# Robotic hand with 16 driven motions

**Who needs it**
- University and company labs that study grasping with a small robot arm. Their grippers only open and close.
- Each order is for one lab. We expect about 10 hands a year.

**What it is**
- A modular left hand with four fingers and an opposable thumb, 16 motions driven independently. It is complete in front of the arm's flange.

**Targets**
- Height above the flange: 300 mm at most. Palm width: 125 mm at most.
- Mass: 750 g at most.
- Hold 0.1 kg on any one outstretched digit, in any attitude, for as long as wanted.
- Hold 0.5 kg in a wrapped grasp.
- Each digit curls through at least 230° in total. Index and little finger fan at least 25° apart. The thumb tip meets the tips of index and middle finger.
- Take an 8 N knock, backward or sideways, on the end of an outstretched digit without lasting damage.
- With power off, a person can push the digits open.
- Outside surfaces stay under 55 °C in a 25 °C room during a long hold.
- A lab technician can change a failed drive with hand tools, without rebuilding the joint.

**Fits to**
- Arm flange ISO 9409-1-25-4-M4: four M4 on a 25 mm circle, 31.5 mm spigot, 4 mm pin.
- Supply on the arm: 8.4 V, 20 A, with a latching stop button. Commands over RS-485.
- Indoor lab use, dry and clean.

**Cost and making**
- Parts and outside work: €4,000 a hand at most.
- Made by a small prototype workshop. No order can pay for moulds or dies, and one fitter assembles each hand.

The designer's answer:

**Where sixteen drives can go**

The brief allows nothing behind the flange, so all the drives live in the hand. I could pack them in the palm and pull the joints with tendons. The fingers would be slimmer, but one fitter would have to route and tension every line, and a lab changing a drive would have to do it again. I put each drive at its joint.

The cost limit picks the drive. €4,000 over sixteen drives is €250 each before anything else is bought, which rules out brushless gearmotors with encoders. I take a micro servo of 23.5 x 8 x 16.8 mm with steel gears: 0.52 N m at stall, 0.17 N m steady, 1 A at 8.4 V. A fourth wire brings out its potentiometer, which serves as the angle sensor. It has no worm or brake, so the digits can yield with power off.

Five digits of four joints make twenty joints. Twenty servos would stall at 20 A, the whole supply; sixteen stall at 16 A. So each finger has three drives (spread, knuckle, middle joint) and a coupled tip, and the thumb has four. I drew one drive module for all sixteen places.

**One cheek, and what the bearings pay for it**

A joint held on both sides is the usual answer. But the servo has to come out sideways, and a second cheek would cover that way out. I keep one cheek, on the output side. The width then adds up across the finger: 0.8 floor, 16.8 servo, 0.2 gap, 6.2 bearings, 0.2 gap, 1.0 horn and 0.8 lip, 26 mm in all. At a pitch of 28 mm the fingers stand 2 mm apart, and four of them make 110 mm.

The servo's spline must not carry bending. The horn's hub runs in two 679 bearings (9 x 14 x 3) with a 0.2 mm shim between the outer rings, so the ball rows are only 3.2 mm apart. The worst case is 8 N on the thumb's end, 155 mm from its opposition axis: 8 x 155 / 3.2 = 388 N a bearing, against a static rating of 468 N.

Nylon relaxes, and would not hold those bearings in a 0.8 mm wall. A milled 6061 carrier takes the load instead: a tube for the bearings, a lug and toe for the link that holds it, and two legs astride the servo. The legs are 2.6 mm thick and 8.7 mm deep, and with the plate they give the neck about 81 mm³. The same knock, 165 mm away, is 16 MPa there, against a yield of at least 240. The yoke between spread and knuckle is aluminium too, since the tilt of a whole digit passes both its seats. Pods and cradles mainly cover the module, so they are nylon, which keeps the mass down. Two kinds of pod carry a load as well: one holds the coupler's pin, the other the spread stops.

Knocks should end on stops, not on gear teeth. A heel behind each cheek meets the next link at 6° of backward bend, and hips on the finger seats meet the yoke at 17° of spread. The thumb swings too far for hips, and without a stop a knock of 1.24 N m would go into gears that stall at 0.52. So two stops stand on the thumb block and meet the yoke's flanks at -62 and 40°, 2° past either end of the swing. That is 102° in all, and the servo turns through 120. The smaller stop takes the knock 9.9 mm from the axis: 1,240 / 9.9 = 125 N on 8.7 mm² of nylon, or 14 MPa, about a third of its strength. The heels see about 10 MPa. The finger hips are worse off: 8 x 152.5 / 6.8 = 179 N on 4.8 mm² is 37 MPa, about four fifths, so they must get more area before release.

**Lengths, and the tip without a drive**

Two modules tail to tail set the proximal link: 2 x 26.9 plus a gap makes 54 mm. With 23.5 mm from spread to knuckle, a 36 mm middle link and a 39 mm tip, the middle finger ends 263.5 mm above the flange, its spread axis being at 111 mm.

A parallel bar would keep the fingertip parallel to the proximal link while the middle joint bends. I need the opposite, so the coupler crosses from behind the middle axis to in front of the tip axis. Both cranks are 7.5 mm, a quarter turn apart. With the finger straight the coupler has only 4.1 mm of lever at the tip, so an 8 N knock at 39 mm puts 76 N on its 2 mm pins. The coupler is aluminium, cranked round the servo's barrel.

The thumb's opposition axis is tilted 32° forward and turns from -60 to 38°. Its middle link holds a drive, which makes it 38.5 mm long.

**What the torques say**

With a digit straight and level, 0.1 kg on the pad of a finger is 118 mm from the knuckle: 0.116 N m, plus 0.034 for the finger itself, 0.15 in all. The thumb's knuckle needs 0.16. The finger's is inside 0.17. The thumb's is only 6% under it, on an estimated weight, so the thumb must be weighed, and its knuckle given a stronger servo if it comes out over. With the hand on its side the base drives work at 142 and 144 mm, and need 0.19 (spread) and 0.20 N m (opposition). That is too much for good and well below stall. A larger base servo would cure it, at the price of a second module and a second spare. Before release the five base drives must get one that gives at least 0.22 N m steady, a tenth over the thumb's need, as the digits' own weights are estimates; its size, and what it adds to palm, mass and cost, have to be worked out.

For heat, the controller holds a grasp at 0.11 A a servo, 0.9 W. Silicone gap filler beds the case in the carrier, which spreads the heat into the link.

**Palm, wrist and leads**

Ten hands a year cannot pay for moulds, so palm, links and covers are powder-printed PA12. Only the fits are cut afterwards: channels milled, horn seats bored, pin holes reamed. The five metal kinds are turned or milled from stock.

If the palm were bolted straight to the flange, its four M4 screws would have to be tightened from inside the palm, where the board stands in the way. So a turned adapter goes on the arm first; the palm's 40 mm boss slides over it and takes three radial M3 screws.

Each servo has its own flat lead of four wires, 3.6 x 0.9 mm, running whole to a keyed socket on the board. The ways in the pods are open to the idle side or the back, so no plug has to be threaded. The leads lie free behind the yoke, where the joints bend, and are tied at both ends. A six-layer board in the palm gives each servo an electronic fuse set to 1 A. Power and bus sockets stand out of the back cover.

**Building it, and getting a servo out**

The single cheeks force the order. Horns are bedded in their cheeks with epoxy and screwed by an ear. Bearings go into the carriers, carriers into the links, and the hubs are bonded in the inner rings. Pods, servos, leads and cradles follow from the idle side. The finished digit slides into its seat and takes two screws; board, back cover and wrist come last.

To change a servo, the technician takes off the back cover, unplugs the digit, undoes its two screws and slides it out. The thumb's second screw is reached from the wrist, so for that the hand comes off the arm. With ties cut, the cradles along its lead off and the horn's centre screw out, the servo leaves by the idle side; horn and bearings stay. The new one needs fresh ties and gap filler.

**Against the brief**

- Sixteen driven motions: met, 4 x 3 + 4.
- Height and width: met as drawn, 263.5 and 110 mm; to be checked again with the larger base servos in the palm.
- Mass: estimated at 580 g; a tally link by link gives about 665 g. Both are under 750, but without the larger base servos; to be weighed.
- 0.1 kg on one digit for good: missed at the base drives with the hand on its side. There a finger holds about 0.08 kg and the thumb 0.075 kg; 0.1 kg is a short-time load.
- 0.5 kg wrapped: 1.2 N a finger at 72 mm is 0.09 N m, or 2 N and 0.15 N m if only friction (0.3) holds it, so the torque is there; grip to be tested.
- Curl: met, about 265°, though the thumb curls fully only when it is swung out from under the palm. Fan: met, 30°. Thumb to index and middle tips: to be tested.
- 8 N knock: bearings, carriers, heels and the thumb's stops hold by the sums above. But the finger hips need more area, the gears, those of the opposition too, are driven until a stop is met, and a backward knock pulls about 150 N (8 x 178 / 9.4) on the seat's M2.5 screw; to be tested.
- Pushing open without power: to be tested.
- Surface: estimated 15 to 22 K over the room with air all round, so up to 47 °C. Between neighbours a proximal link cools only front and back: 1.8 W / (12 W/m²K x 0.0038 m²) = 39 K, or 64 °C. The controller must hold its two servos to 1.3 W together; to be tested.
- Drive change: hand tools reach every screw, and the joint stays whole; how easily a servo comes out of the set gap filler is to be tested.
- Flange, supply and bus: met; 16 A at full stall is over the power socket's steady 15 A, but within its 30 A peak, and the controller ends it after about 3 s.
- €4,000: not costed; to be priced before release, larger base servos included. Hobby-size servos, repeated modules and prints without tooling serve it.

The model doesn't have three changes yet: it still has the micro servo at all five base drives, the small finger hips, and a limit of 0.9 W a servo instead of 1.3 W for the two in a proximal link. Other weak spots stay open. Above about 9.6 N on the thumb's end the races may dent, and a worn bearing is bonded in: how to free it has to be worked out. A finger leaning toward a higher neighbour that leans 15° away touches it at 10 to 11°, so the controller stops it at 9°. The tips are bare nylon: a steady pinch of 1.4 N will not hold a smooth 0.1 kg cube unless pads, still to be chosen, are fitted to the holes provided.

design.py (build123d, millimetres) builds the pieces and their assembly, and ends with product, the parts list, where each made piece names the folder of its shop programs. Its other words: bodies: what moves as one, the first standing still; joins: how the copies of a body hold; joints: a tree, each at 0 in the pose drawn; flexible: thin and springy; loops: pins that close a linkage; cables: drawn only; order: each copy with the way it comes from, and how far; show: about six seconds of the product at work; stands: false if it is held, hung or bolted down; mounted: what a wall, door or bench holds; part_of: the larger machine; yearly: how many are made in a year; spec: the ratings, loads, sizes and flows of such a product; drives: what moves each axis; tools: tool points with their payload. Part 1 of 3:

FILE: design.py
"""Modular 16-DoF robotic hand: four fingers of three drives and a thumb of four, all from one drive module."""

import math
from collections import defaultdict

from build123d import *


# ---- Digits. In a link's own frame x runs along its joint, y toward the back of the hand, z toward the tip.
HALF_W = 13  # half a finger's width, rounded up so that a servo and its two bearings fit
HALF_T = 10  # half a finger's thickness, and the radius of barrels and cheeks
PITCH = 28  # finger to finger
STAGGER = 12  # step in height from finger to finger
TOP_SEAT_Z = 111  # spread axis of the middle finger above the wrist face
YOKE_L = 23.5  # spread axis to knuckle
PROXIMAL_L = 54  # knuckle to middle joint
MIDDLE_L = 36  # middle joint to tip joint
THUMB_LINK_L = 38.5  # the same in the thumb
TIP_L = 39  # tip joint to the end
SWING_R = 10.5  # room that a barrel or cheek needs round its axis
BACK_STOP, SPREAD_STOP = 6, 17  # degrees at which a joint that is knocked back, or a finger knocked aside, meets its stop
HEEL_W, HEEL_Y, HIP_Y = 3, 4, 6  # those stops: a heel behind each cheek, and two hips on a seat pod
FIT = 0.15  # play a side in printed pockets
GAP = 0.2  # play a side between printed pieces
LEAD_IN, EDGE_BREAK = 0.4, 0.3  # on printed and on machined pieces
SEAT_PRESS, NYLON_PRESS = 0.01, 0.03  # tight on the diameter: N7 round the drive bearings, and in nylon
HUB_PLAY, AXLE_PLAY = 0.02, 0.01  # loose on the diameter, f7: a horn's hub and the tip axle slip through their bearings
BOND = 0.05  # the line of epoxy round a horn
RUN = 0.1  # between the fixed and the turning part of a bought unit

# ---- Fasteners
M2, M2_PITCH, M2_CLEAR, M2_HEAD_BORE, M2_SINK_D = 2, 0.4, 2.4, 4.4, 4.5
M25, M25_PITCH, M25_CLEAR, M25_HEAD_BORE = 2.5, 0.45, 2.9, 5
M3, M3_PITCH, M3_CLEAR, M3_SINK_D = 3, 0.5, 3.4, 6.7
SUNK = 0.3  # a countersunk head under its face
M2_INSERT_D, M2_INSERT_L = 3, 3
INSERT_ROOM, SHALLOW_ROOM = 1.5, 0.8  # under an insert in a blind hole, and under one in a thin wall
SHORT_SCREW_L, SCREW_L, LONG_SCREW_L, WRIST_SCREW_L = 4, 5, 6, 8
PIN_D = 2  # ISO 2338 m6 in a reamed hole

# ---- Drive module. In its frame x is the shaft, toward the horn, y points to the front, and z runs toward the tail.
SERVO_L, SERVO_W, SERVO_H = 23.5, 8, 16.8
SERVO_NOSE, SERVO_NOSE_R = 4.3, 2  # axis to the near end of the case, and its corners
SERVO_FLOOR_X, LEAD_X = -12.2, -7.1  # bottom of the case, and where the lead leaves its tail
SERVO_TOP_X = SERVO_FLOOR_X + SERVO_H
SERVO_TAIL = SERVO_L - SERVO_NOSE
SERVO_PLAY = 0.4  # a side, filled by the heat bed: only the set screw and the land behind it press the flanks
SPLINE_D, SPLINE_ROOT_D, SPLINE_TEETH, SPLINE_H = 3.9, 3.5, 25, 3.2  # 25T micro servo spline
SPLINE_TOP_X = SERVO_TOP_X + SPLINE_H
JOURNAL_D, JOURNAL_L, SPLINE_TAP_L = 4, 3, 4.5
POD_BACK_X, POD_FACE_X, POD_TAIL = -9.8, 6.2, 26.9
POD_WALL, POD_LEDGE_X = 1.5, 1.8
SEAM, NICK = 0.3, 1.2  # chamfers at the tail of a pod and of its cradle
KEY_X, KEY_L = 3.2, 3.1  # notch in the tail for the key of the spine
LOCK_X, LOCK_Z, SLIT_W, SLIT_L = 0, 12.6, 0.5, 3.5  # set screw in the face, and the slit beside it
TONGUE_W, TONGUE_T, TONGUE_END_X = 6, 1, 2.6
SHOULDER_Z, TAB_Y, TAB_L, TAB_R = 2.4, 5.7, 8, 1.5  # idle side of the cradle
PUSH_HOLE_D = 3.2  # to push the servo out of its cradle

# ---- Carrier: the aluminium frame of a module
CARRIER_W, CARRIER_TAIL, CARRIER_R = 14, 23.4, 2.5
PLATE_X, RIB_X, RIB_START, RIB_END = 4.9, 3, -2.5, 18.9  # undersides of its plate and of the two ribs beside the servo
LEG_X, LEG_START = -2.5, 4.8  # behind the tube the ribs deepen into two legs, which carry the neck and take the servo's heat
LAND_Y, LAND_R = 4.1, 12  # each leg is crowned, so that it bears straight behind the set screw
BED_START = 8  # the heat bed keeps clear of the bearings
SERVO_TURN = math.degrees(math.atan((LAND_Y - SERVO_W / 2) / LOCK_Z))  # the set screw swings the case on to the land
LUG_END, LUG_TOP_X, TOE_TOP_X = 17.5, 9.2, 7.8  # the lug, and the lower toe behind it
CHANNEL_W = CARRIER_W - 0.02  # a push fit on lug and toe
TOE_SCREW_Y, TOE_SCREW_Z = 2.5, 21.4
BEARING_ID, BEARING_OD, BEARING_W = 9, 14, 3  # a pair of 679, back to back
SHIM_T, SHIM_PLAY = 0.2, 0.1  # between their outer rings, so that the inner rings can be drawn together
BEARING_X = SERVO_TOP_X + GAP
BEARING_END_X = BEARING_X + 2 * BEARING_W + SHIM_T
INNER_RING_D, OUTER_RING_D = 10.2, 13  # lands of the two rings
TUBE_WALL, TUBE_BLEND_R = 0.8, 6.5
TUBE_D = BEARING_OD + 2 * TUBE_WALL

# ---- Horn and cheek
CHEEK_X = 6.6  # inner face of a cheek
LUG_SCREW_Z, LUG_SEAT_X = 14, 11.5
HORN_SLOT_W, HORN_SLOT_X, HORN_TOP_X = 6.8, 11.1, 12.2
EYE_W, EYE_L, EYE_R = 8.4, 10, 1.3  # the slot widens round the horn's screw
HORN_DISH_D, HORN_DISH_X, HORN_WELL_D, HORN_SCREW_X = 8, 11.7, 5, 9.1  # two steps down to that screw
HORN_FOOT_X, HORN_RIM_X, HORN_FLOOR_X = BEARING_X, CHEEK_X + GAP, BEARING_END_X + GAP
HORN_HUB_D, HORN_CUP_D = BEARING_ID - HUB_PLAY, TUBE_D + 2 * GAP
HORN_D = HORN_CUP_D + 2 * TUBE_WALL
HUB_RELIEF, HUB_RELIEF_L = 0.1, 0.3  # at the root of the journal, so that the inner ring meets its shoulder
EAR_D, EAR_REACH, EAR_X, EAR_BLEND_R, EAR_SUNK = 5.6, 11.3, 8.3, 1.6, 0.1  # the ear keys the horn in its cheek and takes a screw
LINK_EAR, YOKE_EAR = 55, -72  # where it points, from the module's y toward its z
EAR_TAP_L, EAR_DRILL_L = 3.3, 4  # in the yoke's face plate
SPLINE_GRIP, CHIP_ROOM_D, CHIP_ROOM_L = 0.01, 4.1, 0.5  # the spline is a push fit, tight by so much a side

# ---- Leads and their ways
LEAD_D, LEAD_WIRES, BEND = 0.9, 4, 3.05  # AWG 28 wires side by side, and their bend radius in diameters
LEAD_W = LEAD_WIRES * LEAD_D
WAY_X = LEAD_X + LEAD_W / 2 + 2 * GAP  # ways in a pod open to its idle side, so that no plug is threaded, and are this deep
TURN_Z = SERVO_TAIL + 2.9  # where a lead turns behind its servo
KNUCKLE_MOUTH = [(-1, 0), (-6, 0), (-6, -SWING_R), (-1, -SWING_R)]
THUMB_MOUTH = [(-1.5, -1.5), (-SWING_R, -1.5), (-SWING_R, -SWING_R), (-1.5, -SWING_R)]
TIE_W, TIE_T, TIE_HEAD, TIE_HEAD_H = 1.8, 0.8, 3.2, 2.4  # subminiature cable tie
TIE_Y, TIE_RIB_T, EXIT_W = 6.2, 1.2, 1.6  # a tie round the leads bears on a rib in the pod, or on the wall beside a slot
SADDLE_Z, SADDLE_L, SADDLE_H, SADDLE_T, SADDLE_WAY = 6, 6, 2.5, 1.2, 3  # bridge that leads are tied down on
WINDOW_W = 10  # in the tail of a seat cradle

# ---- Yoke, middle link and tip
YOKE_FLANK_Z, YOKE_TOP_Z, YOKE_BACK_Y = 9, 13.6, -0.5
YOKE_PLATE_Y = HALF_W - HALF_T - CHEEK_X  # back of its face plate
YOKE_BLEND_R = 4.2  # behind its cheek
YOKE_LEAN = math.atan2(YOKE_FLANK_Z, HALF_W) - math.acos(HALF_T / math.hypot(HALF_W, YOKE_FLANK_Z))  # where a flank leaves the round foot
FORK_W, FORK_FLOOR_Z, FORK_TOP, FORK_R = 12.4, 21.8, 9.2, 9
WEB_Y, WEB_ROOT_Y, WEB_LAND, WEB_KNEE_Z = -8, -3.6, 1, 15  # web between the sides of the fork
BLOCK_W, BLOCK_R, BLOCK_SLOT_W = 11.6, 9.4, 6
BLOCK_SLOT = [(-HALF_T, 10.8), (-2.4, 8.4), (-2.4, -0.8), (0, -6.5), (7, -HALF_T), (-HALF_T, -HALF_T)]  # its floor
FOOT_Z, FOOT_TOP_Z, FOOT_FRONT_Y, THUMB_FOOT_Y, THUMB_FOOT_R = 10.3, 12.8, -5.5, -8, 1.5
TIP_W, TIP_FRONT_Y, TIP_BACK_Y = 21, 2, 10.5
PAD_HOLE_D, PAD_HOLE_Z, PAD_HOLE_PITCH = 2.4, 22.3, 12
PAD_SLOT_W, PAD_SLOT_H = 6.4, 1  # through the root of a tip, for the flat lead of a pad
FOOT_NOTCH_Y = -0.8  # a fingertip's foot is notched round its block up to here
TIP_SCREW_Y, TIP_SCREW_Z, TENON_W, TENON_Z = 6, 5, 6, 7.8  # the screw of a fingertip goes into a tenon under its foot
SMALL_ID, SMALL_OD, SMALL_W, SMALL_RING_D, FLANGE_D, FLANGE_T = 3, 7, 3, 4.3, 8.1, 0.8  # flanged bearing F683
BALL_D, BALL_ROW_D = 1.2, 6  # its balls, and the circle round them
SMALL_LEAD_IN = 0.2  # under its flange, on the side where it goes in
AXLE_L, BLOCK_HUB_W = 20, FORK_W - 0.2  # a ground shaft, and the hubs of the block between the inner rings
AXLE_RELIEF_D, AXLE_RELIEF_W = 3.3, 5  # the block grips the axle only at both ends
AXLE_BORE = 2.9  # drilled well under size: nothing else holds the axle, and nylon swells and relaxes

# ---- Crossed four-bar of the tip joint, in the middle link's frame
CRANK_R, CRANK_ANGLE = 7.5, 50
COUPLER_T, COUPLER_W, COUPLER_EYE_R, COUPLER_BEND_R = 5.5, 4.2, 2.8, 5
COUPLER_BORE = 2.03
COUPLER_KNEES = [(11, 9.5), (11, 19.3), (-5.5, 27.2)]  # its crank round the barrel
ANCHOR = (CRANK_R * math.cos(math.radians(CRANK_ANGLE)), CRANK_R * math.sin(math.radians(CRANK_ANGLE)))
TIP_PIN = (-ANCHOR[1], ANCHOR[0])  # from the tip axis, a quarter turn ahead of the anchor
COUPLER_EYES = [ANCHOR, (TIP_PIN[0], MIDDLE_L + TIP_PIN[1])]
ANCHOR_PIN_L, TIP_PIN_L, ANCHOR_SLOT_Y, ANCHOR_SLOT_Z = 14, 10, 4.2, 4
ANCHOR_PIN_X = (POD_BACK_X + BEARING_X - ANCHOR_PIN_L) / 2  # midway between cradle and carrier, which shut it in

# ---- Palm, in the hand's frame
FINGERS = {"index": (-1.5 * PITCH, TOP_SEAT_Z - STAGGER), "middle": (-0.5 * PITCH, TOP_SEAT_Z),
           "ring": (0.5 * PITCH, TOP_SEAT_Z - STAGGER), "little": (1.5 * PITCH, TOP_SEAT_Z - 2 * STAGGER)}
FRONT_Y, BACK_Y = -HALF_T, 2 * HALF_W - HALF_T + GAP
LEFT_X, RIGHT_X, LEFT_Z, RIGHT_Z = -54.5, 55.3, 66, 52.5
SEAT_STEPS_X = (-26.8, 1.5, 29.5)
COLUMN_LEFT_X, COLUMN_RIGHT_X, COLUMN_LEFT_Z = -7.7, 21.5, 46
STRUT_FOOT_X, STRUT_FOOT_Z, STRUT_R = 28.8, 9, 5
UPPER_WINDOW = [(-20.3, 65.3), (-6.2, 65.3), (-6.2, 72.3), (0.8, 72.3), (0.8, 76.4), (-20.3, 76.4)]
LOWER_WINDOW = [(COLUMN_RIGHT_X, 31), (34.2, 31), (38.2, 54), (COLUMN_RIGHT_X, 54)]
SLITS = [(-30.8, -20.3, 72, 74.2, 12), (-2, 0.8, 76.4, 85.5, 7), (-3, -2, 83.5, 85.5, 7),
         (26.2, 29, 54, 74.5, 7), (53.3, RIGHT_X, 59.5, 61.2, 16)]  # round the seats: x from, to, z from, to, depth
SIDE_HOLE_Y, SIDE_HOLE_DROP, SIDE_HOLE_D, SIDE_HOLE_DEPTH = 9, 21.5, 5.5, 1.6  # in the right wall of a seat, so far under its axis
BOSS_X, BOSS_Y, BOSS_D, BOSS_H = 13, 4, 40, 12
BOSS_RAMP_Z, BOSS_RAMP_ANGLE = 9, 45
BOSS_WEB_X = 17  # left of this the boss runs up into the thumb block
CAVITY = [(-5.2, BOSS_H), (28.6, BOSS_H), (28.6, 29.6), (19.7, 29.6), (19.7, 55.8), (24.7, 55.8), (24.7, 70),
          (-4.6, 70), (-4.6, 63.5), (-22.1, 63.5), (-22.1, 70), (-52, 70), (-52, 67.6), (-5.2, 47.6)]
CAVITY_FLOOR_Y, INNER_WALL = -7.6, 1.4
TUNNEL_X, TUNNEL_BACK_Y, TUNNEL_SLOPE = 9, 8, 6  # under the thumb's drive, for its four leads

# ---- Wrist adapter, for the arm's flange ISO 9409-1-25-4-M4
ADAPTER_D, ADAPTER_H, ADAPTER_BORE, ADAPTER_PLAY = 34, 7.5, 12, 0.04
ARM_PCD, ARM_SPIGOT_D, ARM_SPIGOT_H, ARM_PIN_D, ARM_PIN_ANGLE = 25, 31.5, 1.5, 4, 315
M4_CLEAR, M4_HEAD_BORE, M4_HEAD_DEPTH = 4.5, 7.4, 4.2
WRIST_SCREW_ANGLES, WRIST_SCREW_Z, WRIST_TAP_L, WRIST_DRILL_L = (30, 120, 210), 4.5, 6.2, 8

# ---- Back cover
COVER_T, HOOD_Y, HOOD_WALL, HOOD_MOUTH_W = 1.8, 22, 1.5, 5
HOOD_RIGHT_Z, HOOD_COLUMN_X, HOOD_FOOT_Z, HOOD_SETBACK, HOOD_SADDLE = 58, 19, 23, 2, (12, 32)
COVER_SCREWS, COVER_BOSS_D = [(-28, 80), (28, 72), (44, 46), (33, 25), (-14, 52.5)], 7
COVER_PEGS, PEG_D, PEG_L = [(50, 53), (40, 35)], 2.4, 2
INLET_PLAY = 0.5

# ---- Thumb block
THUMB_AXIS = (-18.2, -21.4, 35.1)  # where the opposition axis meets the face of the thumb's yoke
THUMB_TILT = 32
PLINTH_RISE, PLINTH_NOSE, PLINTH_HALF, PLINTH_DEPTH = 1.5, 10.3, 16, 28.7
PLINTH_CORNER_R, PLINTH_BLEND_R, PLINTH_SIDE_R, PLINTH_SIDE_Z = 5, 4, 2, 6.5
PLINTH_SLOT = [(6.6, 10), (8.6, 10), (8.6, 11.4), (COLUMN_RIGHT_X, 11.4), (COLUMN_RIGHT_X, 13.4), (6.6, 13.4)]  # x, and up the slope
PLINTH_SLOT_DEPTH = 15
PLINTH_SLIT = (COLUMN_LEFT_X, -3.3, 3.2, 3.9)  # beside its screw: x from, to, and up the slope from, to
RELIEF_D = 2.5  # of the cutter that sizes the thumb's channel from its open end
THUMB_STOPS = [(-62, HALF_W, HALF_W), (40, 15, 19)]  # degrees at which the yoke meets each, and how far out its top and its foot reach
THUMB_STOP_Y = -7  # their front, behind the slot in the yoke's face
THUMB_POSE = (27.5, 9, 71, 2)  # opposition from -x, knuckle, middle joint, tip joint

# ---- Controller board. Its own x runs against the hand's, its y up the hand, its z toward the cover
BOARD_AT, BOARD_T, BOARD_R = (7.5, 7, 41), 1.6, 1
BOARD_CORNERS = [(-20.5, -28.4), (7, -28.4), (7, -22), (11.5, -22), (11.5, 13), (18.5, 13), (18.5, 19), (11.5, 19), (11.5, 28),
                 (-16.5, 28), (-16.5, 21), (-11.5, 21), (-11.5, -11.8), (-20.5, -11.8)]
BOARD_HOLES, BOARD_HOLE_D, POST_D = [(-13.5, 24.5), (15.5, 16), (-5.8, -25.2)], 2.2, 6
SOCKET_X, SOCKET_Y, SOCKET_COLUMN, SOCKET_ROW = 9.3, 16, 5.4, 8  # the first socket, and the steps to the next
SOCKET_L, SOCKET_W, SOCKET_H, SOCKET_FLOOR = 6.75, 3.2, 4.2, 1.2  # PicoBlade 53047-0410
SOCKET_PITCH, SOCKET_PIN_X, SOCKET_HOLE_D = 1.25, 0.45, 0.5
PLUG_L, PLUG_W, PLUG_H, PLUG_KEY, PLUG_GRIP = 5.55, 2.2, 4.5, 0.4, 0.03  # PicoBlade 51021-0400
INLET_Y, POWER_X, BUS_X = -24.2, -14.5, 1.8
POWER_L, POWER_W, POWER_H, POWER_PITCH, POWER_HOLE_D = 10.2, 5.2, 10.7, 5, 1.8  # XT30UPB-M
BUS_L, BUS_W, BUS_H, BUS_BASE, BUS_PITCH, BUS_HOLE_D = 7.6, 5.8, 11.7, 3.2, 2.54, 1.19  # KK 254, 22-27-2031

FROM_MIN = (Align.CENTER, Align.CENTER, Align.MIN)


def across(x):
    """Sketch plane square to x: the sketch's axes are y and z."""
    return Plane.YZ.offset(x)


def facing(y):
    """Sketch plane square to y, looking to the front: the sketch's axes are x and z."""
    return Plane.XZ.offset(-y)


def along_x(y=0, z=0):
    """A plane whose normal runs along x through (y, z)."""
    return Plane((0, y, z), x_dir=(0, 1, 0), z_dir=(1, 0, 0))


def along_y(x=0, z=0):
    """A plane whose normal runs along y through (x, z)."""
    return Plane((x, 0, z), x_dir=(-1, 0, 0), z_dir=(0, 1, 0))


def radial(angle):
    """A plane whose normal runs outward from the wrist's axis along one of its screws."""
    return Plane((0, 0, WRIST_SCREW_Z), x_dir=(0, 0, 1), z_dir=Vector(1, 0, 0).rotate(Axis.Z, angle))


def span(u0, u1, v0, v1):
    """A rectangle by its edges."""
    return Face(Wire.make_polygon([(u0, v0), (u1, v0), (u1, v1), (u0, v1)]))


def slab(x0, x1, y0, y1, z0, z1):
    """A box by its faces."""
    return Solid.make_box(x1 - x0, y1 - y0, z1 - z0, Plane((x0, y0, z0)))


def turned(steps, plane=Plane.XY):
    """A body of revolution about the plane's normal, through (diameter, height) corners."""
    corners = [(0, 0, steps[0][1]), *[(d / 2, 0, h) for d, h in steps], (0, 0, steps[-1][1])]
    return Solid.revolve(Face(Wire.make_polygon(corners)), 360, Axis.Z).moved(plane.location)


def rod(d, h0, h1, plane=Plane.XY):
    return turned([(d, h0), (d, h1)], plane)


def countersunk(clear_d, head_d, inner, face, plane, sunk=SUNK):
    """Hole for an ISO 10642 screw, from its inner end out to a face."""
    mouth_d = head_d + 2 * sunk
    return turned([(clear_d, inner), (clear_d, face - (mouth_d - clear_d) / 2), (mouth_d, face)], plane)


def in_line(count, pitch):
    """Places of so many things in a row about its middle."""
    return [(k - (count - 1) / 2) * pitch for k in range(count)]


def stop_face(y, distance, angle):
    """Corner at y of a stop that meets a face so far from the axis, once that has swung by an angle."""
    return y, (abs(y) * math.sin(math.radians(angle)) - distance) / math.cos(math.radians(angle))


def servo_outline(play):
    with BuildSketch() as outline:
        add(span(-SERVO_W / 2 - play, SERVO_W / 2 + play, -SERVO_NOSE - play, SERVO_TAIL + play))
        fillet(outline.vertices().group_by(Axis.Y)[0], SERVO_NOSE_R + play)
    return outline.sketch


def spline_corners(grip=0):
    """Corners of the 25-tooth servo spline."""
    radii = (SPLINE_D / 2 - grip, SPLINE_ROOT_D / 2 - grip)
    return [(radii[k % 2] * math.cos(k * math.pi / SPLINE_TEETH), radii[k % 2] * math.sin(k * math.pi / SPLINE_TEETH))
            for k in range(2 * SPLINE_TEETH)]


def ear_centre(angle):
    return EAR_REACH * math.cos(math.radians(angle)), EAR_REACH * math.sin(math.radians(angle))


def brim_outline(angle=0, play=0, past=0):
    """The rim of a horn with its ear; with play the pocket for it, which may run on past the ear."""
    radius, half, reach = HORN_D / 2 + play, EAR_D / 2 + play, EAR_REACH + past
    with BuildSketch() as outline:
        Circle(radius)
        add(span(0, reach, -half, half))
        with Locations((reach, 0)):
            Circle(half)
        fillet([v for v in outline.vertices() if 0 < v.X < radius], EAR_BLEND_R - play)
    return outline.sketch.rotate(Axis.Z, angle)


def horn_seat(ear, past=0):
    """What a cheek gives up to its horn, in the module's frame: a seat and a pocket for the ear from the inside, with the way to them,
    and the slot and eye in which the horn shows."""
    seat_d = HORN_D + 2 * BOND
    with BuildPart() as seat:
        add(turned([(seat_d + 2 * EDGE_BREAK, CHEEK_X), (seat_d, CHEEK_X + EDGE_BREAK), (seat_d, HORN_TOP_X)], along_x()))
        with BuildSketch(across(-HALF_W)):
            add(brim_outline(ear, BOND, past))
        extrude(amount=EAR_X + HALF_W)
        add(slab(HORN_SLOT_X, HALF_W, -HALF_W, HALF_W, -HORN_SLOT_W / 2, HORN_SLOT_W / 2))
        with BuildSketch(across(HORN_TOP_X)):
            RectangleRounded(EYE_W, EYE_L, EYE_R)
        extrude(amount=HALF_W - HORN_TOP_X)
    return seat.part


def link_seat():
    """The seat of a horn in a printed link, with the hole for the insert behind its ear."""
    return [horn_seat(LINK_EAR), rod(M2_INSERT_D, EAR_X, EAR_X + M2_INSERT_L + SHALLOW_ROOM, along_x(*ear_centre(LINK_EAR)))]


def heel_outline():
    """Behind a cheek; the end of the link below meets it before the servo reaches its own stop."""
    with BuildSketch() as outline:
        Polygon((0, 0), (0, -HALF_T), stop_face(HEEL_Y, SWING_R, BACK_STOP), stop_face(HALF_T, SWING_R, BACK_STOP), (HALF_T, 0), align=None)
    return outline.sketch


def cheek(front=-HALF_T):
    """The one-sided cheek under a link, round about its joint, with its heel."""
    with BuildPart() as plate:
        with BuildSketch(across(CHEEK_X)):
            Circle(HALF_T)
            add(span(front, HALF_T, 0, SWING_R))
        extrude(amount=HALF_W - CHEEK_X)
        with BuildSketch(across(CHEEK_X)):
            add(heel_outline())
        extrude(amount=HEEL_W)
    return plate.part


def lug_outline(width, start, end):
    with BuildSketch() as outline:
        add(span(-width / 2, width / 2, start, end))
        fillet(outline.vertices().group_by(Axis.Y)[-1], CARRIER_R)
    return outline.sketch


CHANNEL_STEPS = ((LUG_TOP_X, LUG_END + LEAD_IN), (TOE_TOP_X, CARRIER_TAIL + LEAD_IN))  # floor and end, for lug and toe


def lug_channel():
    """Takes the lug and toe of a carrier, in the module's frame."""
    with BuildPart() as channel:
        for floor, end in CHANNEL_STEPS:
            with BuildSketch(across(POD_FACE_X)):
                add(lug_outline(CHANNEL_W, HALF_T, end))
            extrude(amount=floor - POD_FACE_X)
    return channel.part


def thumb_channel():
    """The same, as a cutter leaves it that comes from the open end: square-ended, with a relief along each flank."""
    with BuildPart() as channel:
        for floor, end in CHANNEL_STEPS:
            with BuildSketch(Plane.XY.offset(HALF_T)):
                add(span(POD_FACE_X, floor, -CHANNEL_W / 2, CHANNEL_W / 2))
                with Locations(*[(floor, y) for y in in_line(2, CHANNEL_W - RELIEF_D)]):
                    Circle(RELIEF_D / 2)
            extrude(amount=end - HALF_T)
    return channel.part


def lug_screw_holes(seat=LUG_SEAT_X):
    """For the sunk screw that draws a lug into its channel, and for the insert behind the toe, in the module's frame."""
    return [turned([(M25_CLEAR, POD_FACE_X), (M25_CLEAR, seat), (M25_HEAD_BORE, seat), (M25_HEAD_BORE, HALF_W + PLINTH_RISE)],
                   along_x(z=LUG_SCREW_Z)),
            rod(M2_INSERT_D, TOE_TOP_X, TOE_TOP_X + M2_INSERT_L + SHALLOW_ROOM, along_x(TOE_SCREW_Y, TOE_SCREW_Z))]


def saddle():
    """A bridge for a cable tie; it stands on y = 0, and the leads run over it along z."""
    with BuildPart() as bridge:
        with BuildSketch(across(0)):
            add(span(0, SADDLE_H, -SADDLE_L / 2, SADDLE_L / 2))
            add(span(0, SADDLE_H - SADDLE_T, -SADDLE_WAY / 2, SADDLE_WAY / 2), mode=Mode.SUBTRACT)
        extrude(amount=LEAD_W / 2, both=True)
    return bridge.part


# ---- Frames
SPREAD_MODULE = Plane((0, HALF_W - HALF_T, 0), x_dir=(0, -1, 0), z_dir=(0, 0, -1)).location  # in a digit's base frame
KNUCKLE = Pos(0, 0, YOKE_L)
REVERSED = Rot(180, 0, 0)  # a module with its tail toward the wrist
SADDLE = Pos(-HALF_W, 0, SADDLE_Z) * Rot(0, 0, 90)  # on a seat cradle
THUMB_UP = Vector(0, -math.sin(math.radians(THUMB_TILT)), math.cos(math.radians(THUMB_TILT)))
THUMB_SLOPE = Vector(0, THUMB_UP.Z, -THUMB_UP.Y)
BASES = {name: Pos(x, 0, z) for name, (x, z) in FINGERS.items()}
BASES["thumb"] = Plane(Vector(THUMB_AXIS) - THUMB_UP * HALF_T, x_dir=THUMB_SLOPE, z_dir=(-1, 0, 0)).location
WRIST = Pos(BOSS_X, BOSS_Y, 0)
BOARD = Plane(BOARD_AT, x_dir=(-1, 0, 0), z_dir=(0, 1, 0)).location
# Each finger has a column of three sockets, and the thumb the row below them
SOCKETS = {(digit, row): (SOCKET_X - column * SOCKET_COLUMN, SOCKET_Y - row * SOCKET_ROW)
           for column, digit in enumerate(FINGERS) for row in range(3)}
SOCKETS |= {("thumb", column): (SOCKET_X - column * SOCKET_COLUMN, SOCKET_Y - 3 * SOCKET_ROW) for column in range(4)}
THUMB_SCREW_X = HALF_W + PLINTH_RISE - M25  # its head lies flush with the thumb block, and only the socket shows
POSTS = [(BOARD_AT[0] - x, BOARD_AT[2] + y) for x, y in BOARD_HOLES]


# ---- Drive module
def carrier_outline():
    """The carrier's plate; the sketch's x and y are the module's y and z."""
    with BuildSketch() as outline:
        Circle(TUBE_D / 2)
        add(lug_outline(CARRIER_W, 0, CARRIER_TAIL))
        fillet([v for v in outline.vertices() if 0 < v.Y < TUBE_D / 2], TUBE_BLEND_R)
    return outline.sketch


def make_carrier():
    """Takes all loads of a joint: a tube for two bearings, a lug with a toe for the link, and two deep legs astride the servo."""
    half, seat_d = CARRIER_W / 2, BEARING_OD - SEAT_PRESS
    with BuildPart() as carrier:
        for floor, start in ((RIB_X, RIB_START), (LEG_X, LEG_START)):
            with BuildSketch(across(floor)):
                add(carrier_outline())
                add(span(-TUBE_D, TUBE_D, start, RIB_END), mode=Mode.INTERSECT)
            extrude(amount=PLATE_X - floor)
        with BuildSketch(across(LEG_X)):
            add(servo_outline(SERVO_PLAY))
            with Locations(*[(y, LOCK_Z) for y in in_line(2, 2 * (LAND_Y + LAND_R))]):
                Circle(LAND_R, mode=Mode.SUBTRACT)
        extrude(amount=PLATE_X - LEG_X, mode=Mode.SUBTRACT)
        with BuildSketch(across(PLATE_X)):
            add(carrier_outline())
        extrude(amount=POD_FACE_X - PLATE_X)
        for top, end in ((LUG_TOP_X, LUG_END), (TOE_TOP_X, CARRIER_TAIL)):
            with BuildSketch(across(POD_FACE_X)):
                add(lug_outline(CARRIER_W, SWING_R, end))
            extrude(amount=top - POD_FACE_X)
        add(rod(TUBE_D, POD_FACE_X, BEARING_END_X, along_x()))
        add(turned([(OUTER_RING_D, LEG_X), (OUTER_RING_D, BEARING_X), (seat_d, BEARING_X), (seat_d, BEARING_END_X - EDGE_BREAK),
                    (seat_d + 2 * EDGE_BREAK, BEARING_END_X)], along_x()), mode=Mode.SUBTRACT)
        # The lug and both legs are tapped; the toe has a plain hole
        add([rod(M25, PLATE_X, LUG_TOP_X, along_x(z=LUG_SCREW_Z)), rod(M2, -half, half, along_y(LOCK_X, LOCK_Z)),
             rod(M2_CLEAR, PLATE_X, TOE_TOP_X, along_x(TOE_SCREW_Y, TOE_SCREW_Z))], mode=Mode.SUBTRACT)
    return carrier.part


def make_heat_bed():
    """Gap filler that sets between the servo's case and the carrier's plate and legs, on both sides of the lands."""
    half = SERVO_W / 2 + SERVO_PLAY
    with BuildPart() as bed:
        add([slab(LEG_X, SERVO_TOP_X, -half, half, LEG_START, RIB_END), slab(SERVO_TOP_X, PLATE_X, -half, half, BED_START, RIB_END)])
        with BuildSketch(across(LEG_X)):
            add([servo_outline(0), span(-half, half, LOCK_Z - TONGUE_W / 2, LOCK_Z + TONGUE_W / 2)])
        extrude(amount=SERVO_TOP_X - LEG_X, mode=Mode.SUBTRACT)
    return bed.part


def pod_shell(hollow_from=-HALF_T):
    """Round-nosed shell of a drive module; a screw in its back draws it against the flank of the carrier."""
    inner, half, tongue = HALF_T - POD_WALL, CARRIER_W / 2, TONGUE_W / 2 + FIT
    with BuildPart() as pod:
        with BuildSketch(across(POD_BACK_X)) as side:
            Circle(HALF_T)
            add(span(-HALF_T, HALF_T, 0, POD_TAIL))
            chamfer(side.vertices().group_by(Axis.Y)[-1], SEAM)
        extrude(amount=POD_FACE_X - POD_BACK_X)
        add(slab(KEY_X, POD_FACE_X, -HALF_T, HALF_T, POD_TAIL - KEY_L, POD_TAIL), mode=Mode.SUBTRACT)
        # Hollow, with a pad for the screw in its back and a way for leads through its tail
        with BuildSketch(across(POD_BACK_X)):
            Circle(inner)
            add(span(-inner, inner, 0, POD_TAIL - POD_WALL))
            add(span(-HALF_T, HALF_T, hollow_from, POD_TAIL), mode=Mode.INTERSECT)
            add(span(-HALF_T, -half - TONGUE_T, LOCK_Z - tongue, LOCK_Z + tongue), mode=Mode.SUBTRACT)
        extrude(amount=POD_LEDGE_X - POD_BACK_X, mode=Mode.SUBTRACT)
        add(slab(POD_BACK_X, WAY_X, -inner, inner, TURN_Z, POD_TAIL), mode=Mode.SUBTRACT)
        # Ways for servo, legs, tongues and toe screw, and the bed of the carrier
        with BuildSketch(across(POD_BACK_X)):
            add([servo_outline(SERVO_PLAY), span(-half, half + 2 * FIT, LEG_START - FIT, POD_TAIL - POD_WALL)])
        extrude(amount=POD_FACE_X - POD_BACK_X, mode=Mode.SUBTRACT)
        add(slab(POD_BACK_X, RIB_X, -half - TONGUE_T, inner, LOCK_Z - tongue, LOCK_Z + tongue), mode=Mode.SUBTRACT)
        for floor, start in ((RIB_X, RIB_START - FIT), (SERVO_TOP_X, -HALF_T)):
            with BuildSketch(across(floor)):
                with Locations((FIT, 0)):
                    add(offset(carrier_outline(), FIT, mode=Mode.PRIVATE))
                add(span(-HALF_T, HALF_T, start, RIB_END), mode=Mode.INTERSECT)
            extrude(amount=POD_FACE_X - floor, mode=Mode.SUBTRACT)
        add(countersunk(M2_CLEAR, M2_SINK_D, half, HALF_T, along_y(LOCK_X, LOCK_Z).reverse()), mode=Mode.SUBTRACT)
        # The set screw's hole in the face, and the slit beside it
        add(rod(M2_CLEAR, half, HALF_T, along_y(LOCK_X, LOCK_Z)), mode=Mode.SUBTRACT)
        with BuildSketch(facing(HALF_T)):
            with Locations((KEY_X, LOCK_Z)):
                Rectangle(SLIT_W, SLIT_L)
        extrude(amount=SLIT_W, mode=Mode.SUBTRACT)
    return pod.part


def pod_with_mouth(mouth):
    """A pod whose leads leave through the back of its barrel; the tie round them bears on a rib."""
    with BuildPart() as pod:
        add(pod_shell())
        add(slab(WAY_X, POD_LEDGE_X, POD_WALL - HALF_T, -SERVO_W / 2 - SERVO_PLAY, 0, TIE_RIB_T))
        with BuildSketch(across(POD_BACK_X)):
            Polygon(*mouth, align=None)
        extrude(amount=WAY_X - POD_BACK_X, mode=Mode.SUBTRACT)
    return pod.part


def make_pod():
    """The pod of the thumb's first and last two joints; a slot in its back lets the last lead out."""
    with BuildPart() as pod:
        add(pod_with_mouth(THUMB_MOUTH))
        add(slab(POD_BACK_X, WAY_X, -HALF_T, 0, TURN_Z - EXIT_W / 2, TURN_Z + EXIT_W / 2), mode=Mode.SUBTRACT)
    return pod.part


def make_knuckle_pod():
    """The pod of a knuckle, whose module lies the other way round."""
    with BuildPart() as pod:
        add(pod_with_mouth(KNUCKLE_MOUTH))
        mirror(about=Plane.XZ, mode=Mode.REPLACE)
    return pod.part


def make_anchor_pod():
    """The pod of a finger's middle joint: the coupler is pinned in a slot in its solid nose."""
    with BuildPart() as pod:
        add(pod_shell(hollow_from=0))
        with BuildSketch(across(0)):
            Polygon((0, 0), (-SWING_R, ANCHOR_SLOT_Z), (-SWING_R, -SWING_R), (ANCHOR_SLOT_Y, -SWING_R), align=None)
        extrude(amount=BLOCK_SLOT_W / 2, both=True, mode=Mode.SUBTRACT)
        add(pin_hole(PIN_D, POD_BACK_X, POD_FACE_X, along_x(-ANCHOR[0], -ANCHOR[1])), mode=Mode.SUBTRACT)
    return pod.part


def make_seat_pod():
    """The pod of a finger's spread joint; the bridge of the yoke meets one of its two hips."""
    with BuildPart() as pod:
        add(pod_shell())
        with BuildSketch(across(RIB_X)):
            Polygon((-HALF_T, 0), *[stop_face(y, YOKE_FLANK_Z, SPREAD_STOP) for y in (-HALF_T, -HIP_Y, HIP_Y, HALF_T)], (HALF_T, 0), align=None)
            Circle(HALF_T - POD_WALL, mode=Mode.SUBTRACT)
        extrude(amount=POD_FACE_X - RIB_X)
    return pod.part


def make_cradle():
    """Closes the idle side of a pod; its tongues lie outside the carrier's legs, where the pod's two screws pass them."""
    half, ends = CARRIER_W / 2, (LOCK_Z - TONGUE_W / 2, LOCK_Z + TONGUE_W / 2)
    with BuildPart() as cradle:
        with BuildSketch(across(-HALF_W)) as side:
            Circle(HALF_T)
            add(span(-HALF_T, HALF_T, 0, POD_TAIL))
            add([span(-HALF_T, HALF_T, -HALF_T, -TAB_L), span(TAB_Y, HALF_T, -HALF_T, -SHOULDER_Z)], mode=Mode.SUBTRACT)
            fillet(side.vertices().group_by(Axis.Y)[0], TAB_R)
            Circle(PUSH_HOLE_D / 2, mode=Mode.SUBTRACT)
        extrude(amount=POD_BACK_X + HALF_W)
        chamfer(cradle.edges().filter_by(Axis.Y).group_by(Axis.Z)[-1].sort_by(Axis.X)[0], NICK)
        # Tongues and servo pocket
        with BuildSketch(across(POD_BACK_X)):
            add([span(-half - TONGUE_T, -half, *ends), span(half + 2 * FIT, half + 2 * FIT + TONGUE_T, *ends)])
        extrude(amount=TONGUE_END_X - POD_BACK_X)
        chamfer(cradle.edges().group_by(Axis.X)[-1], EDGE_BREAK)
        with BuildSketch(across(SERVO_FLOOR_X)):
            add(servo_outline(SERVO_PLAY))
        extrude(amount=SERVO_H, mode=Mode.SUBTRACT)
        add(rod(M2_CLEAR, -HALF_T, HALF_T, along_y(LOCK_X, LOCK_Z)), mode=Mode.SUBTRACT)
    return cradle.part


def make_knuckle_cradle():
    """The cradle of a knuckle, whose module lies the other way round."""
    with BuildPart() as cradle:
        add(make_cradle())
        mirror(about=Plane.XZ, mode=Mode.REPLACE)
    return cradle.part


def make_seat_cradle():
    """The cradle of a digit's first drive: a saddle for the digit's leads, and a window for its own lead and the toe screw."""
    with BuildPart() as cradle:
        add([make_cradle(), saddle().moved(SADDLE)])
        add(slab(-HALF_W, POD_BACK_X, -WINDOW_W / 2, WINDOW_W / 2, SERVO_TAIL, POD_TAIL), mode=Mode.SUBTRACT)
    return cradle.part


def make_horn():
    """A cup in the cheek, with an ear. Its hub runs in the carrier's two bearings, so that the 25T spline gives only torque. Its z is the module's x."""
    relief_d = HORN_HUB_D - 2 * HUB_RELIEF
    with BuildPart() as horn:
        # Hub, shoulder and cup
        with BuildSketch(Plane.XZ):
            Polygon(*[(d / 2, z) for d, z in (
                (0, HORN_FOOT_X), (HORN_HUB_D - 2 * EDGE_BREAK, HORN_FOOT_X), (HORN_HUB_D, HORN_FOOT_X + EDGE_BREAK),
                (HORN_HUB_D, BEARING_END_X - 2 * HUB_RELIEF_L), (relief_d, BEARING_END_X - HUB_RELIEF_L), (relief_d, BEARING_END_X),
                (INNER_RING_D, BEARING_END_X), (INNER_RING_D, HORN_FLOOR_X), (HORN_CUP_D, HORN_FLOOR_X), (HORN_CUP_D, HORN_RIM_X),
                (HORN_D, HORN_RIM_X), (HORN_D, HORN_TOP_X), (0, HORN_TOP_X))], align=None)
        revolve(axis=Axis.Z)
        # Ear
        with BuildSketch(Plane.XY.offset(HORN_RIM_X)):
            add(brim_outline())
            Circle(HORN_CUP_D / 2, mode=Mode.SUBTRACT)
        extrude(amount=EAR_X - HORN_RIM_X)
        add(countersunk(M2_CLEAR, M2_SINK_D, -EAR_X, -HORN_RIM_X, Plane((EAR_REACH, 0, 0)).reverse(), EAR_SUNK), mode=Mode.SUBTRACT)
        # Spline with its lead-in and room for the broach's chips
        with BuildSketch(Plane.XY.offset(HORN_FOOT_X)):
            Polygon(*spline_corners(SPLINE_GRIP), align=None)
        extrude(amount=SPLINE_TOP_X - HORN_FOOT_X, mode=Mode.SUBTRACT)
        add([turned([(CHIP_ROOM_D, HORN_FOOT_X), (CHIP_ROOM_D - 2 * LEAD_IN, HORN_FOOT_X + LEAD_IN)]),
             rod(CHIP_ROOM_D, SPLINE_TOP_X - CHIP_ROOM_L, SPLINE_TOP_X)], mode=Mode.SUBTRACT)
        # Dish and seat of the centre screw
        add(turned([(M2_CLEAR, SPLINE_TOP_X), (M2_CLEAR, HORN_SCREW_X), (HORN_WELL_D, HORN_SCREW_X), (HORN_WELL_D, HORN_DISH_X),
                    (HORN_DISH_D, HORN_DISH_X), (HORN_DISH_D, HORN_TOP_X)]), mode=Mode.SUBTRACT)
    return horn.part


# ---- Links
def pin_hole(d, start, end, plane, lead_in=LEAD_IN, under=NYLON_PRESS):
    """Sized right through for a pin that is pressed in, with a lead-in."""
    return turned([(d + 2 * lead_in, start), (d - under, start + lead_in), (d - under, end)], plane)


def make_spine():
    """Joins two drive modules tail to tail into a proximal link."""
    key = POD_TAIL - KEY_L + FIT
    with BuildPart() as spine:
        with BuildSketch(facing(0)):
            add(span(POD_FACE_X + FIT, HALF_W, SWING_R, PROXIMAL_L - SWING_R))
            add(span(KEY_X + GAP, HALF_W, key, PROXIMAL_L - key))
        extrude(amount=HALF_T, both=True)
        with Locations(Pos(), Pos(0, 0, PROXIMAL_L) * REVERSED):
            add([lug_channel(), *lug_screw_holes()], mode=Mode.SUBTRACT)
    return spine.part


def yoke_face():
    """The face plate of a yoke; each flank is the tangent from its upper corner to the round foot."""
    foot_x, foot_z = HALF_T * math.cos(YOKE_LEAN), HALF_T * math.sin(YOKE_LEAN)
    with BuildSketch() as face:
        with BuildLine():
            ThreePointArc((-foot_x, foot_z), (0, -HALF_T), (foot_x, foot_z))
            Polyline((foot_x, foot_z), (HALF_W, YOKE_FLANK_Z), (HALF_W, YOKE_TOP_Z), (-HALF_W, YOKE_TOP_Z),
                     (-HALF_W, YOKE_FLANK_Z), (-foot_x, foot_z))
        make_face()
    return face.sketch


def yoke_cheek(boss=False, heel=False):
    """A layer of the yoke's cheek about the knuckle's axis. Its inner layers have a boss for the horn's ear, and the heel."""
    foot, ear = YOKE_FLANK_Z - YOKE_L, Vector(ear_centre(YOKE_EAR))
    with BuildSketch() as side:
        Circle(HALF_T)
        add(span(-HALF_T, ear.X if boss else YOKE_BACK_Y, foot, 0))
        if boss:
            radius = ear.Y - foot
            normal = ear.normalized().rotate(Axis.Z, math.degrees(math.acos((HALF_T - radius) / EAR_REACH)))
            with Locations(ear):
                Circle(radius)
            Polygon((0, 0), ear, ear + normal * radius, normal * HALF_T, align=None)
        else:
            fillet(side.vertices().sort_by_distance((YOKE_BACK_Y, -HALF_T, 0))[0], YOKE_BLEND_R)
        if heel:
            add(mirror(heel_outline(), Plane.XZ, mode=Mode.PRIVATE))
    return side.sketch


def make_yoke():
    """Takes the spread horn in its face plate and the knuckle horn in its one cheek; it is metal, since the tilt of a whole digit passes both seats."""
    ear = along_x(*ear_centre(YOKE_EAR))
    core, tapped, drilled = M2 - M2_PITCH, EAR_X + EAR_TAP_L, EAR_X + EAR_DRILL_L
    with BuildPart() as yoke:
        with BuildSketch(facing(YOKE_PLATE_Y)):
            add(yoke_face())
        extrude(amount=YOKE_PLATE_Y + HALF_T, dir=(0, -1, 0))
        # Bridge over the spread barrel, scooped for the knuckle barrel
        with BuildSketch(facing(YOKE_BACK_Y)):
            add(span(-HALF_W, HALF_W, YOKE_FLANK_Z, YOKE_TOP_Z))
            Circle(SWING_R, mode=Mode.SUBTRACT)
        extrude(amount=YOKE_BACK_Y - YOKE_PLATE_Y)
        add(rod(2 * SWING_R, -HALF_W, CHEEK_X, along_x(z=YOKE_L)), mode=Mode.SUBTRACT)
        # Cheek
        for layer, top in ((yoke_cheek(), HALF_W), (yoke_cheek(boss=True), HORN_SLOT_X), (yoke_cheek(boss=True, heel=True), CHEEK_X + HEEL_W)):
            with BuildSketch(across(CHEEK_X)):
                with Locations((0, YOKE_L)):
                    add(layer)
            extrude(amount=top - CHEEK_X)
        # Seats, with a thread behind each ear; the spread horn's pocket runs out through the top
        with Locations(SPREAD_MODULE):
            add([horn_seat(YOKE_EAR, past=EAR_D), turned([(M2, EAR_X), (M2, tapped), (core, tapped), (core, drilled)], ear)], mode=Mode.SUBTRACT)
        with Locations(KNUCKLE):
            add([horn_seat(YOKE_EAR), rod(M2, EAR_X, HORN_SLOT_X, ear)], mode=Mode.SUBTRACT)
    return yoke.part


def make_middle_link():
    """One cheek on the middle joint, a fork for the tip block, and an open back for the coupler."""
    top = MIDDLE_L + FORK_TOP
    seat_d, recess_d, shoulder = SMALL_OD - NYLON_PRESS, FLANGE_D + 2 * FIT, FORK_W / 2 + FLANGE_T
    bearing_seat = turned([(recess_d + 2 * LEAD_IN, FORK_W / 2), (recess_d, FORK_W / 2 + LEAD_IN), (recess_d, shoulder), (seat_d + 2 * SMALL_LEAD_IN, shoulder),
                           (seat_d, shoulder + SMALL_LEAD_IN), (seat_d, HALF_W)], along_x(z=MIDDLE_L))
    with BuildPart() as link:
        with BuildSketch(across(0)) as side:
            add(span(-HALF_T, HALF_T, SWING_R, top))
            fillet(side.vertices().group_by(Axis.Y)[-1], FORK_R)
        extrude(amount=HALF_W, both=True)
        add(cheek())
        with BuildSketch(across(0)):
            Polygon((WEB_ROOT_Y, SWING_R), (HALF_T, SWING_R), (HALF_T, top), (-HALF_T, top), (-HALF_T, FORK_FLOOR_Z),
                    (WEB_Y, FORK_FLOOR_Z), (WEB_Y, WEB_KNEE_Z), (WEB_ROOT_Y, SWING_R + WEB_LAND), align=None)
        extrude(amount=FORK_W / 2, both=True, mode=Mode.SUBTRACT)
        add([*link_seat(), bearing_seat, bearing_seat.mirror(Plane.YZ)], mode=Mode.SUBTRACT)
    return link.part


def make_thumb_link():
    """The thumb's middle link: a cheek, a floor, and half a spine that holds the fourth drive module."""
    floor = THUMB_LINK_L - POD_TAIL - FIT
    with BuildPart() as link:
        with BuildSketch(facing(0)):
            add(span(-HALF_W, HALF_W, SWING_R, floor))
            add(span(KEY_X + GAP, HALF_W, SWING_R, floor + KEY_L))
            add(span(POD_FACE_X + FIT, HALF_W, SWING_R, THUMB_LINK_L - SWING_R))
        extrude(amount=HALF_T, both=True)
        add(cheek())
        # The floor ends short of the way of the horn's ear
        add([*link_seat(), slab(-HALF_W, KEY_X + GAP, ear_centre(LINK_EAR)[0], HALF_T, SWING_R, floor)], mode=Mode.SUBTRACT)
        with Locations(Pos(0, 0, THUMB_LINK_L) * REVERSED):
            add([lug_channel(), *lug_screw_holes()], mode=Mode.SUBTRACT)
    return link.part

def tenon(play=0):
    """Under the foot of a fingertip; with play the mortise for it in the tip block."""
    half = TENON_W / 2 + play
    return slab(-half, half, TIP_SCREW_Y - half, BLOCK_R, TENON_Z - play, FOOT_Z)


def make_tip_block():
    """Turns in the fork of the middle link, takes the coupler in its slot and carries the fingertip."""
    with BuildPart() as block:
        with BuildSketch(across(0)):
            Circle(BLOCK_R)
            add([span(-BLOCK_R, BLOCK_R, 0, FOOT_Z), span(-BLOCK_R, FOOT_NOTCH_Y - FIT, 0, FOOT_TOP_Z)])
        extrude(amount=BLOCK_W / 2, both=True)
        with BuildSketch(across(0)):
            Polygon(*BLOCK_SLOT, align=None)
        extrude(amount=BLOCK_SLOT_W / 2, both=True, mode=Mode.SUBTRACT)
        # Hubs, holes for the axle and the coupler's pin, and the mortise and sunk screw of the fingertip
        hub = turned([(SMALL_RING_D + BLOCK_HUB_W - BLOCK_W, BLOCK_W / 2), (SMALL_RING_D, BLOCK_HUB_W / 2)], along_x())
        add([hub, hub.mirror(Plane.YZ)])
        add([pin_hole(AXLE_BORE, -BLOCK_HUB_W / 2, BLOCK_HUB_W / 2, along_x(), SMALL_LEAD_IN, under=0),
             rod(AXLE_RELIEF_D, -AXLE_RELIEF_W / 2, AXLE_RELIEF_W / 2, along_x()),
             pin_hole(PIN_D, -BLOCK_W / 2, BLOCK_W / 2, along_x(*TIP_PIN)), tenon(FIT)], mode=Mode.SUBTRACT)
        add(turned([(M2_HEAD_BORE, -BLOCK_R), (M2_HEAD_BORE, TIP_SCREW_Z), (M2_CLEAR, TIP_SCREW_Z), (M2_CLEAR, FOOT_Z)],
                   Plane((0, TIP_SCREW_Y, 0))), mode=Mode.SUBTRACT)
    return block.part


def paddle(foot_z, foot_front):
    """The round-ended plate of a tip on its foot, with the two holes for a pad and the slot for its lead."""
    with BuildPart() as plate:
        with BuildSketch(facing(TIP_BACK_Y)):
            add(span(-TIP_W / 2, TIP_W / 2, foot_z, TIP_L - TIP_W / 2))
            with Locations((0, TIP_L - TIP_W / 2)):
                Circle(TIP_W / 2)
            with Locations((0, PAD_HOLE_Z), (0, PAD_HOLE_Z + PAD_HOLE_PITCH)):
                Circle(PAD_HOLE_D / 2, mode=Mode.SUBTRACT)
            add(span(-PAD_SLOT_W / 2, PAD_SLOT_W / 2, FOOT_TOP_Z, FOOT_TOP_Z + PAD_SLOT_H), mode=Mode.SUBTRACT)
        extrude(amount=TIP_BACK_Y - TIP_FRONT_Y)
        add(slab(-TIP_W / 2, TIP_W / 2, foot_front, TIP_FRONT_Y, foot_z, FOOT_TOP_Z))
    return plate.part


def make_fingertip():
    """Its tenon and the notch in its foot keep it from turning on its one screw."""
    with BuildPart() as tip:
        add([paddle(FOOT_Z, FOOT_FRONT_Y), tenon()])
        add(slab(-BLOCK_W / 2 - FIT, BLOCK_W / 2 + FIT, FOOT_FRONT_Y, FOOT_NOTCH_Y, FOOT_Z, FOOT_TOP_Z), mode=Mode.SUBTRACT)
        add(rod(M2_INSERT_D, TENON_Z, TENON_Z + M2_INSERT_L + SHALLOW_ROOM, Plane((0, TIP_SCREW_Y, 0))), mode=Mode.SUBTRACT)
    return tip.part


def make_thumb_tip():
    """The same paddle, with a cheek for the horn of the thumb's last drive."""
    with BuildPart() as tip:
        add(paddle(SWING_R, THUMB_FOOT_Y))
        fillet(tip.edges().filter_by(Axis.X).group_by(Axis.Y)[0].sort_by(Axis.Z)[-1], THUMB_FOOT_R)
        add(cheek(THUMB_FOOT_Y))
        add(slab(TIP_W / 2, HALF_W, TIP_FRONT_Y, HALF_T, SWING_R, FOOT_TOP_Z))  # round the insert
        add(link_seat(), mode=Mode.SUBTRACT)
    return tip.part


def coupler_outline():
    """Side of the coupler; its x and y are the middle link's y and z."""
    knee, eye = Vector(COUPLER_KNEES[-1]), Vector(COUPLER_EYES[1])
    with BuildSketch() as side:
        with BuildLine():
            FilletPolyline(ANCHOR, *COUPLER_KNEES, eye, radius=COUPLER_BEND_R)
            offset(amount=COUPLER_W / 2)
        make_face()
        # The shank widens from above its last knee to the upper eye
        neck = knee + (eye - knee).normalized() * COUPLER_BEND_R / 2
        lean = math.degrees(math.asin((COUPLER_EYE_R - COUPLER_W / 2) / (eye - neck).length))
        normals = [(eye - neck).normalized().rotate(Axis.Z, way * (90 + lean)) for way in (1, -1)]
        with BuildLine():
            ThreePointArc(eye + normals[1] * COUPLER_EYE_R, eye + (eye - neck).normalized() * COUPLER_EYE_R, eye + normals[0] * COUPLER_EYE_R)
            sides = [neck + (eye - neck).normalized().rotate(Axis.Z, way * 90) * COUPLER_W / 2 for way in (1, -1)]
            Polyline(eye + normals[0] * COUPLER_EYE_R, *sides, eye + normals[1] * COUPLER_EYE_R)
        make_face()
    return side.sketch


def make_coupler():
    """Cranked link of the four-bar: it passes behind the barrel and in front of the tip axle."""
    with BuildPart() as coupler:
        with BuildSketch():
            add(coupler_outline())
            with Locations(*COUPLER_EYES):
                Circle(COUPLER_BORE / 2, mode=Mode.SUBTRACT)
        extrude(amount=COUPLER_T / 2, both=True)
    return coupler.part


# ---- Palm
def seat_steps():
    """The stepped top of the palm, from right to left."""
    edges = [LEFT_X, *SEAT_STEPS_X, RIGHT_X]
    return [(edges[k + side], z - SWING_R) for k, (_, z) in enumerate(FINGERS.values()) for side in (0, 1)][::-1]


def palm_outline():
    with BuildSketch() as outline:
        Polygon((COLUMN_LEFT_X, STRUT_FOOT_Z), (STRUT_FOOT_X, STRUT_FOOT_Z), (RIGHT_X, RIGHT_Z), *seat_steps(),
                (LEFT_X, LEFT_Z), (COLUMN_LEFT_X, COLUMN_LEFT_Z), align=None)
        Polygon(*UPPER_WINDOW, align=None, mode=Mode.SUBTRACT)
        Polygon(*LOWER_WINDOW, align=None, mode=Mode.SUBTRACT)
    return outline.sketch


def on_plinth(slope, depth):
    """(y, z) of a point so far up the thumb block's slope from the opposition axis, and so far under its top face."""
    point = Vector(THUMB_AXIS) + THUMB_SLOPE * slope + THUMB_UP * (PLINTH_RISE - depth)
    return point.Y, point.Z


def plinth():
    """The tilted block that holds the opposition drive, blended into the column."""
    bevel = (PLINTH_HALF - PLINTH_NOSE) / math.tan(math.radians(THUMB_TILT))
    root = on_plinth((FRONT_Y - on_plinth(0, 0)[0]) / THUMB_SLOPE.Y, 0)
    heel = on_plinth(0, PLINTH_DEPTH)
    with BuildPart() as block:
        with BuildSketch(across(COLUMN_LEFT_X)) as side:
            Polygon(on_plinth(-PLINTH_NOSE, 0), on_plinth(-PLINTH_HALF, bevel), on_plinth(-PLINTH_HALF, PLINTH_DEPTH), heel,
                    (0, heel[1]), (0, root[1] + PLINTH_BLEND_R), (FRONT_Y, root[1] + PLINTH_BLEND_R), root, align=None)
            fillet(side.vertices().sort_by_distance((*root, 0))[0], PLINTH_BLEND_R)
        extrude(amount=COLUMN_RIGHT_X - COLUMN_LEFT_X)
        fillet(block.edges().group_by(Axis.X)[-1].sort_by(Axis.Y)[:2], PLINTH_CORNER_R)
        with BuildSketch(Plane.XY.offset(PLINTH_SIDE_Z)):
            add(span(COLUMN_RIGHT_X - INNER_WALL, COLUMN_RIGHT_X + PLINTH_SIDE_R, FRONT_Y - PLINTH_SIDE_R, FRONT_Y))
            with Locations((COLUMN_RIGHT_X + PLINTH_SIDE_R, FRONT_Y - PLINTH_SIDE_R)):
                Circle(PLINTH_SIDE_R, mode=Mode.SUBTRACT)
        extrude(amount=LOWER_WINDOW[0][1] - PLINTH_SIDE_Z)
    return block.part


def thumb_stops():
    """Two stops on the thumb block, in the thumb's base frame; a flank of the yoke meets one at either end of the opposition's swing."""
    with BuildPart() as stops:
        with BuildSketch(facing(YOKE_BACK_Y)):
            for angle, top, foot in THUMB_STOPS:
                side, slant = math.copysign(1, angle), 90 + math.degrees(YOKE_LEAN) - abs(angle)
                Polygon((side * SWING_R, -HALF_W), *[stop_face(side * x, HALF_T, slant) for x in (SWING_R, top)],
                        (side * foot, -HALF_W), align=None)
        extrude(amount=YOKE_BACK_Y - THUMB_STOP_Y)
    return stops.part


def wrist_boss():
    with BuildPart() as boss:
        with Locations(WRIST):
            Cylinder(BOSS_D / 2, BOSS_H, align=FROM_MIN)
        with BuildSketch(across(BOSS_WEB_X)):
            with Locations(Pos(FRONT_Y, BOSS_RAMP_Z) * Rot(0, 0, BOSS_RAMP_ANGLE)):
                Rectangle(BOSS_D, BOSS_H, align=(Align.CENTER, Align.MIN))
        extrude(amount=BOSS_D / 2, mode=Mode.SUBTRACT)
    return boss.part
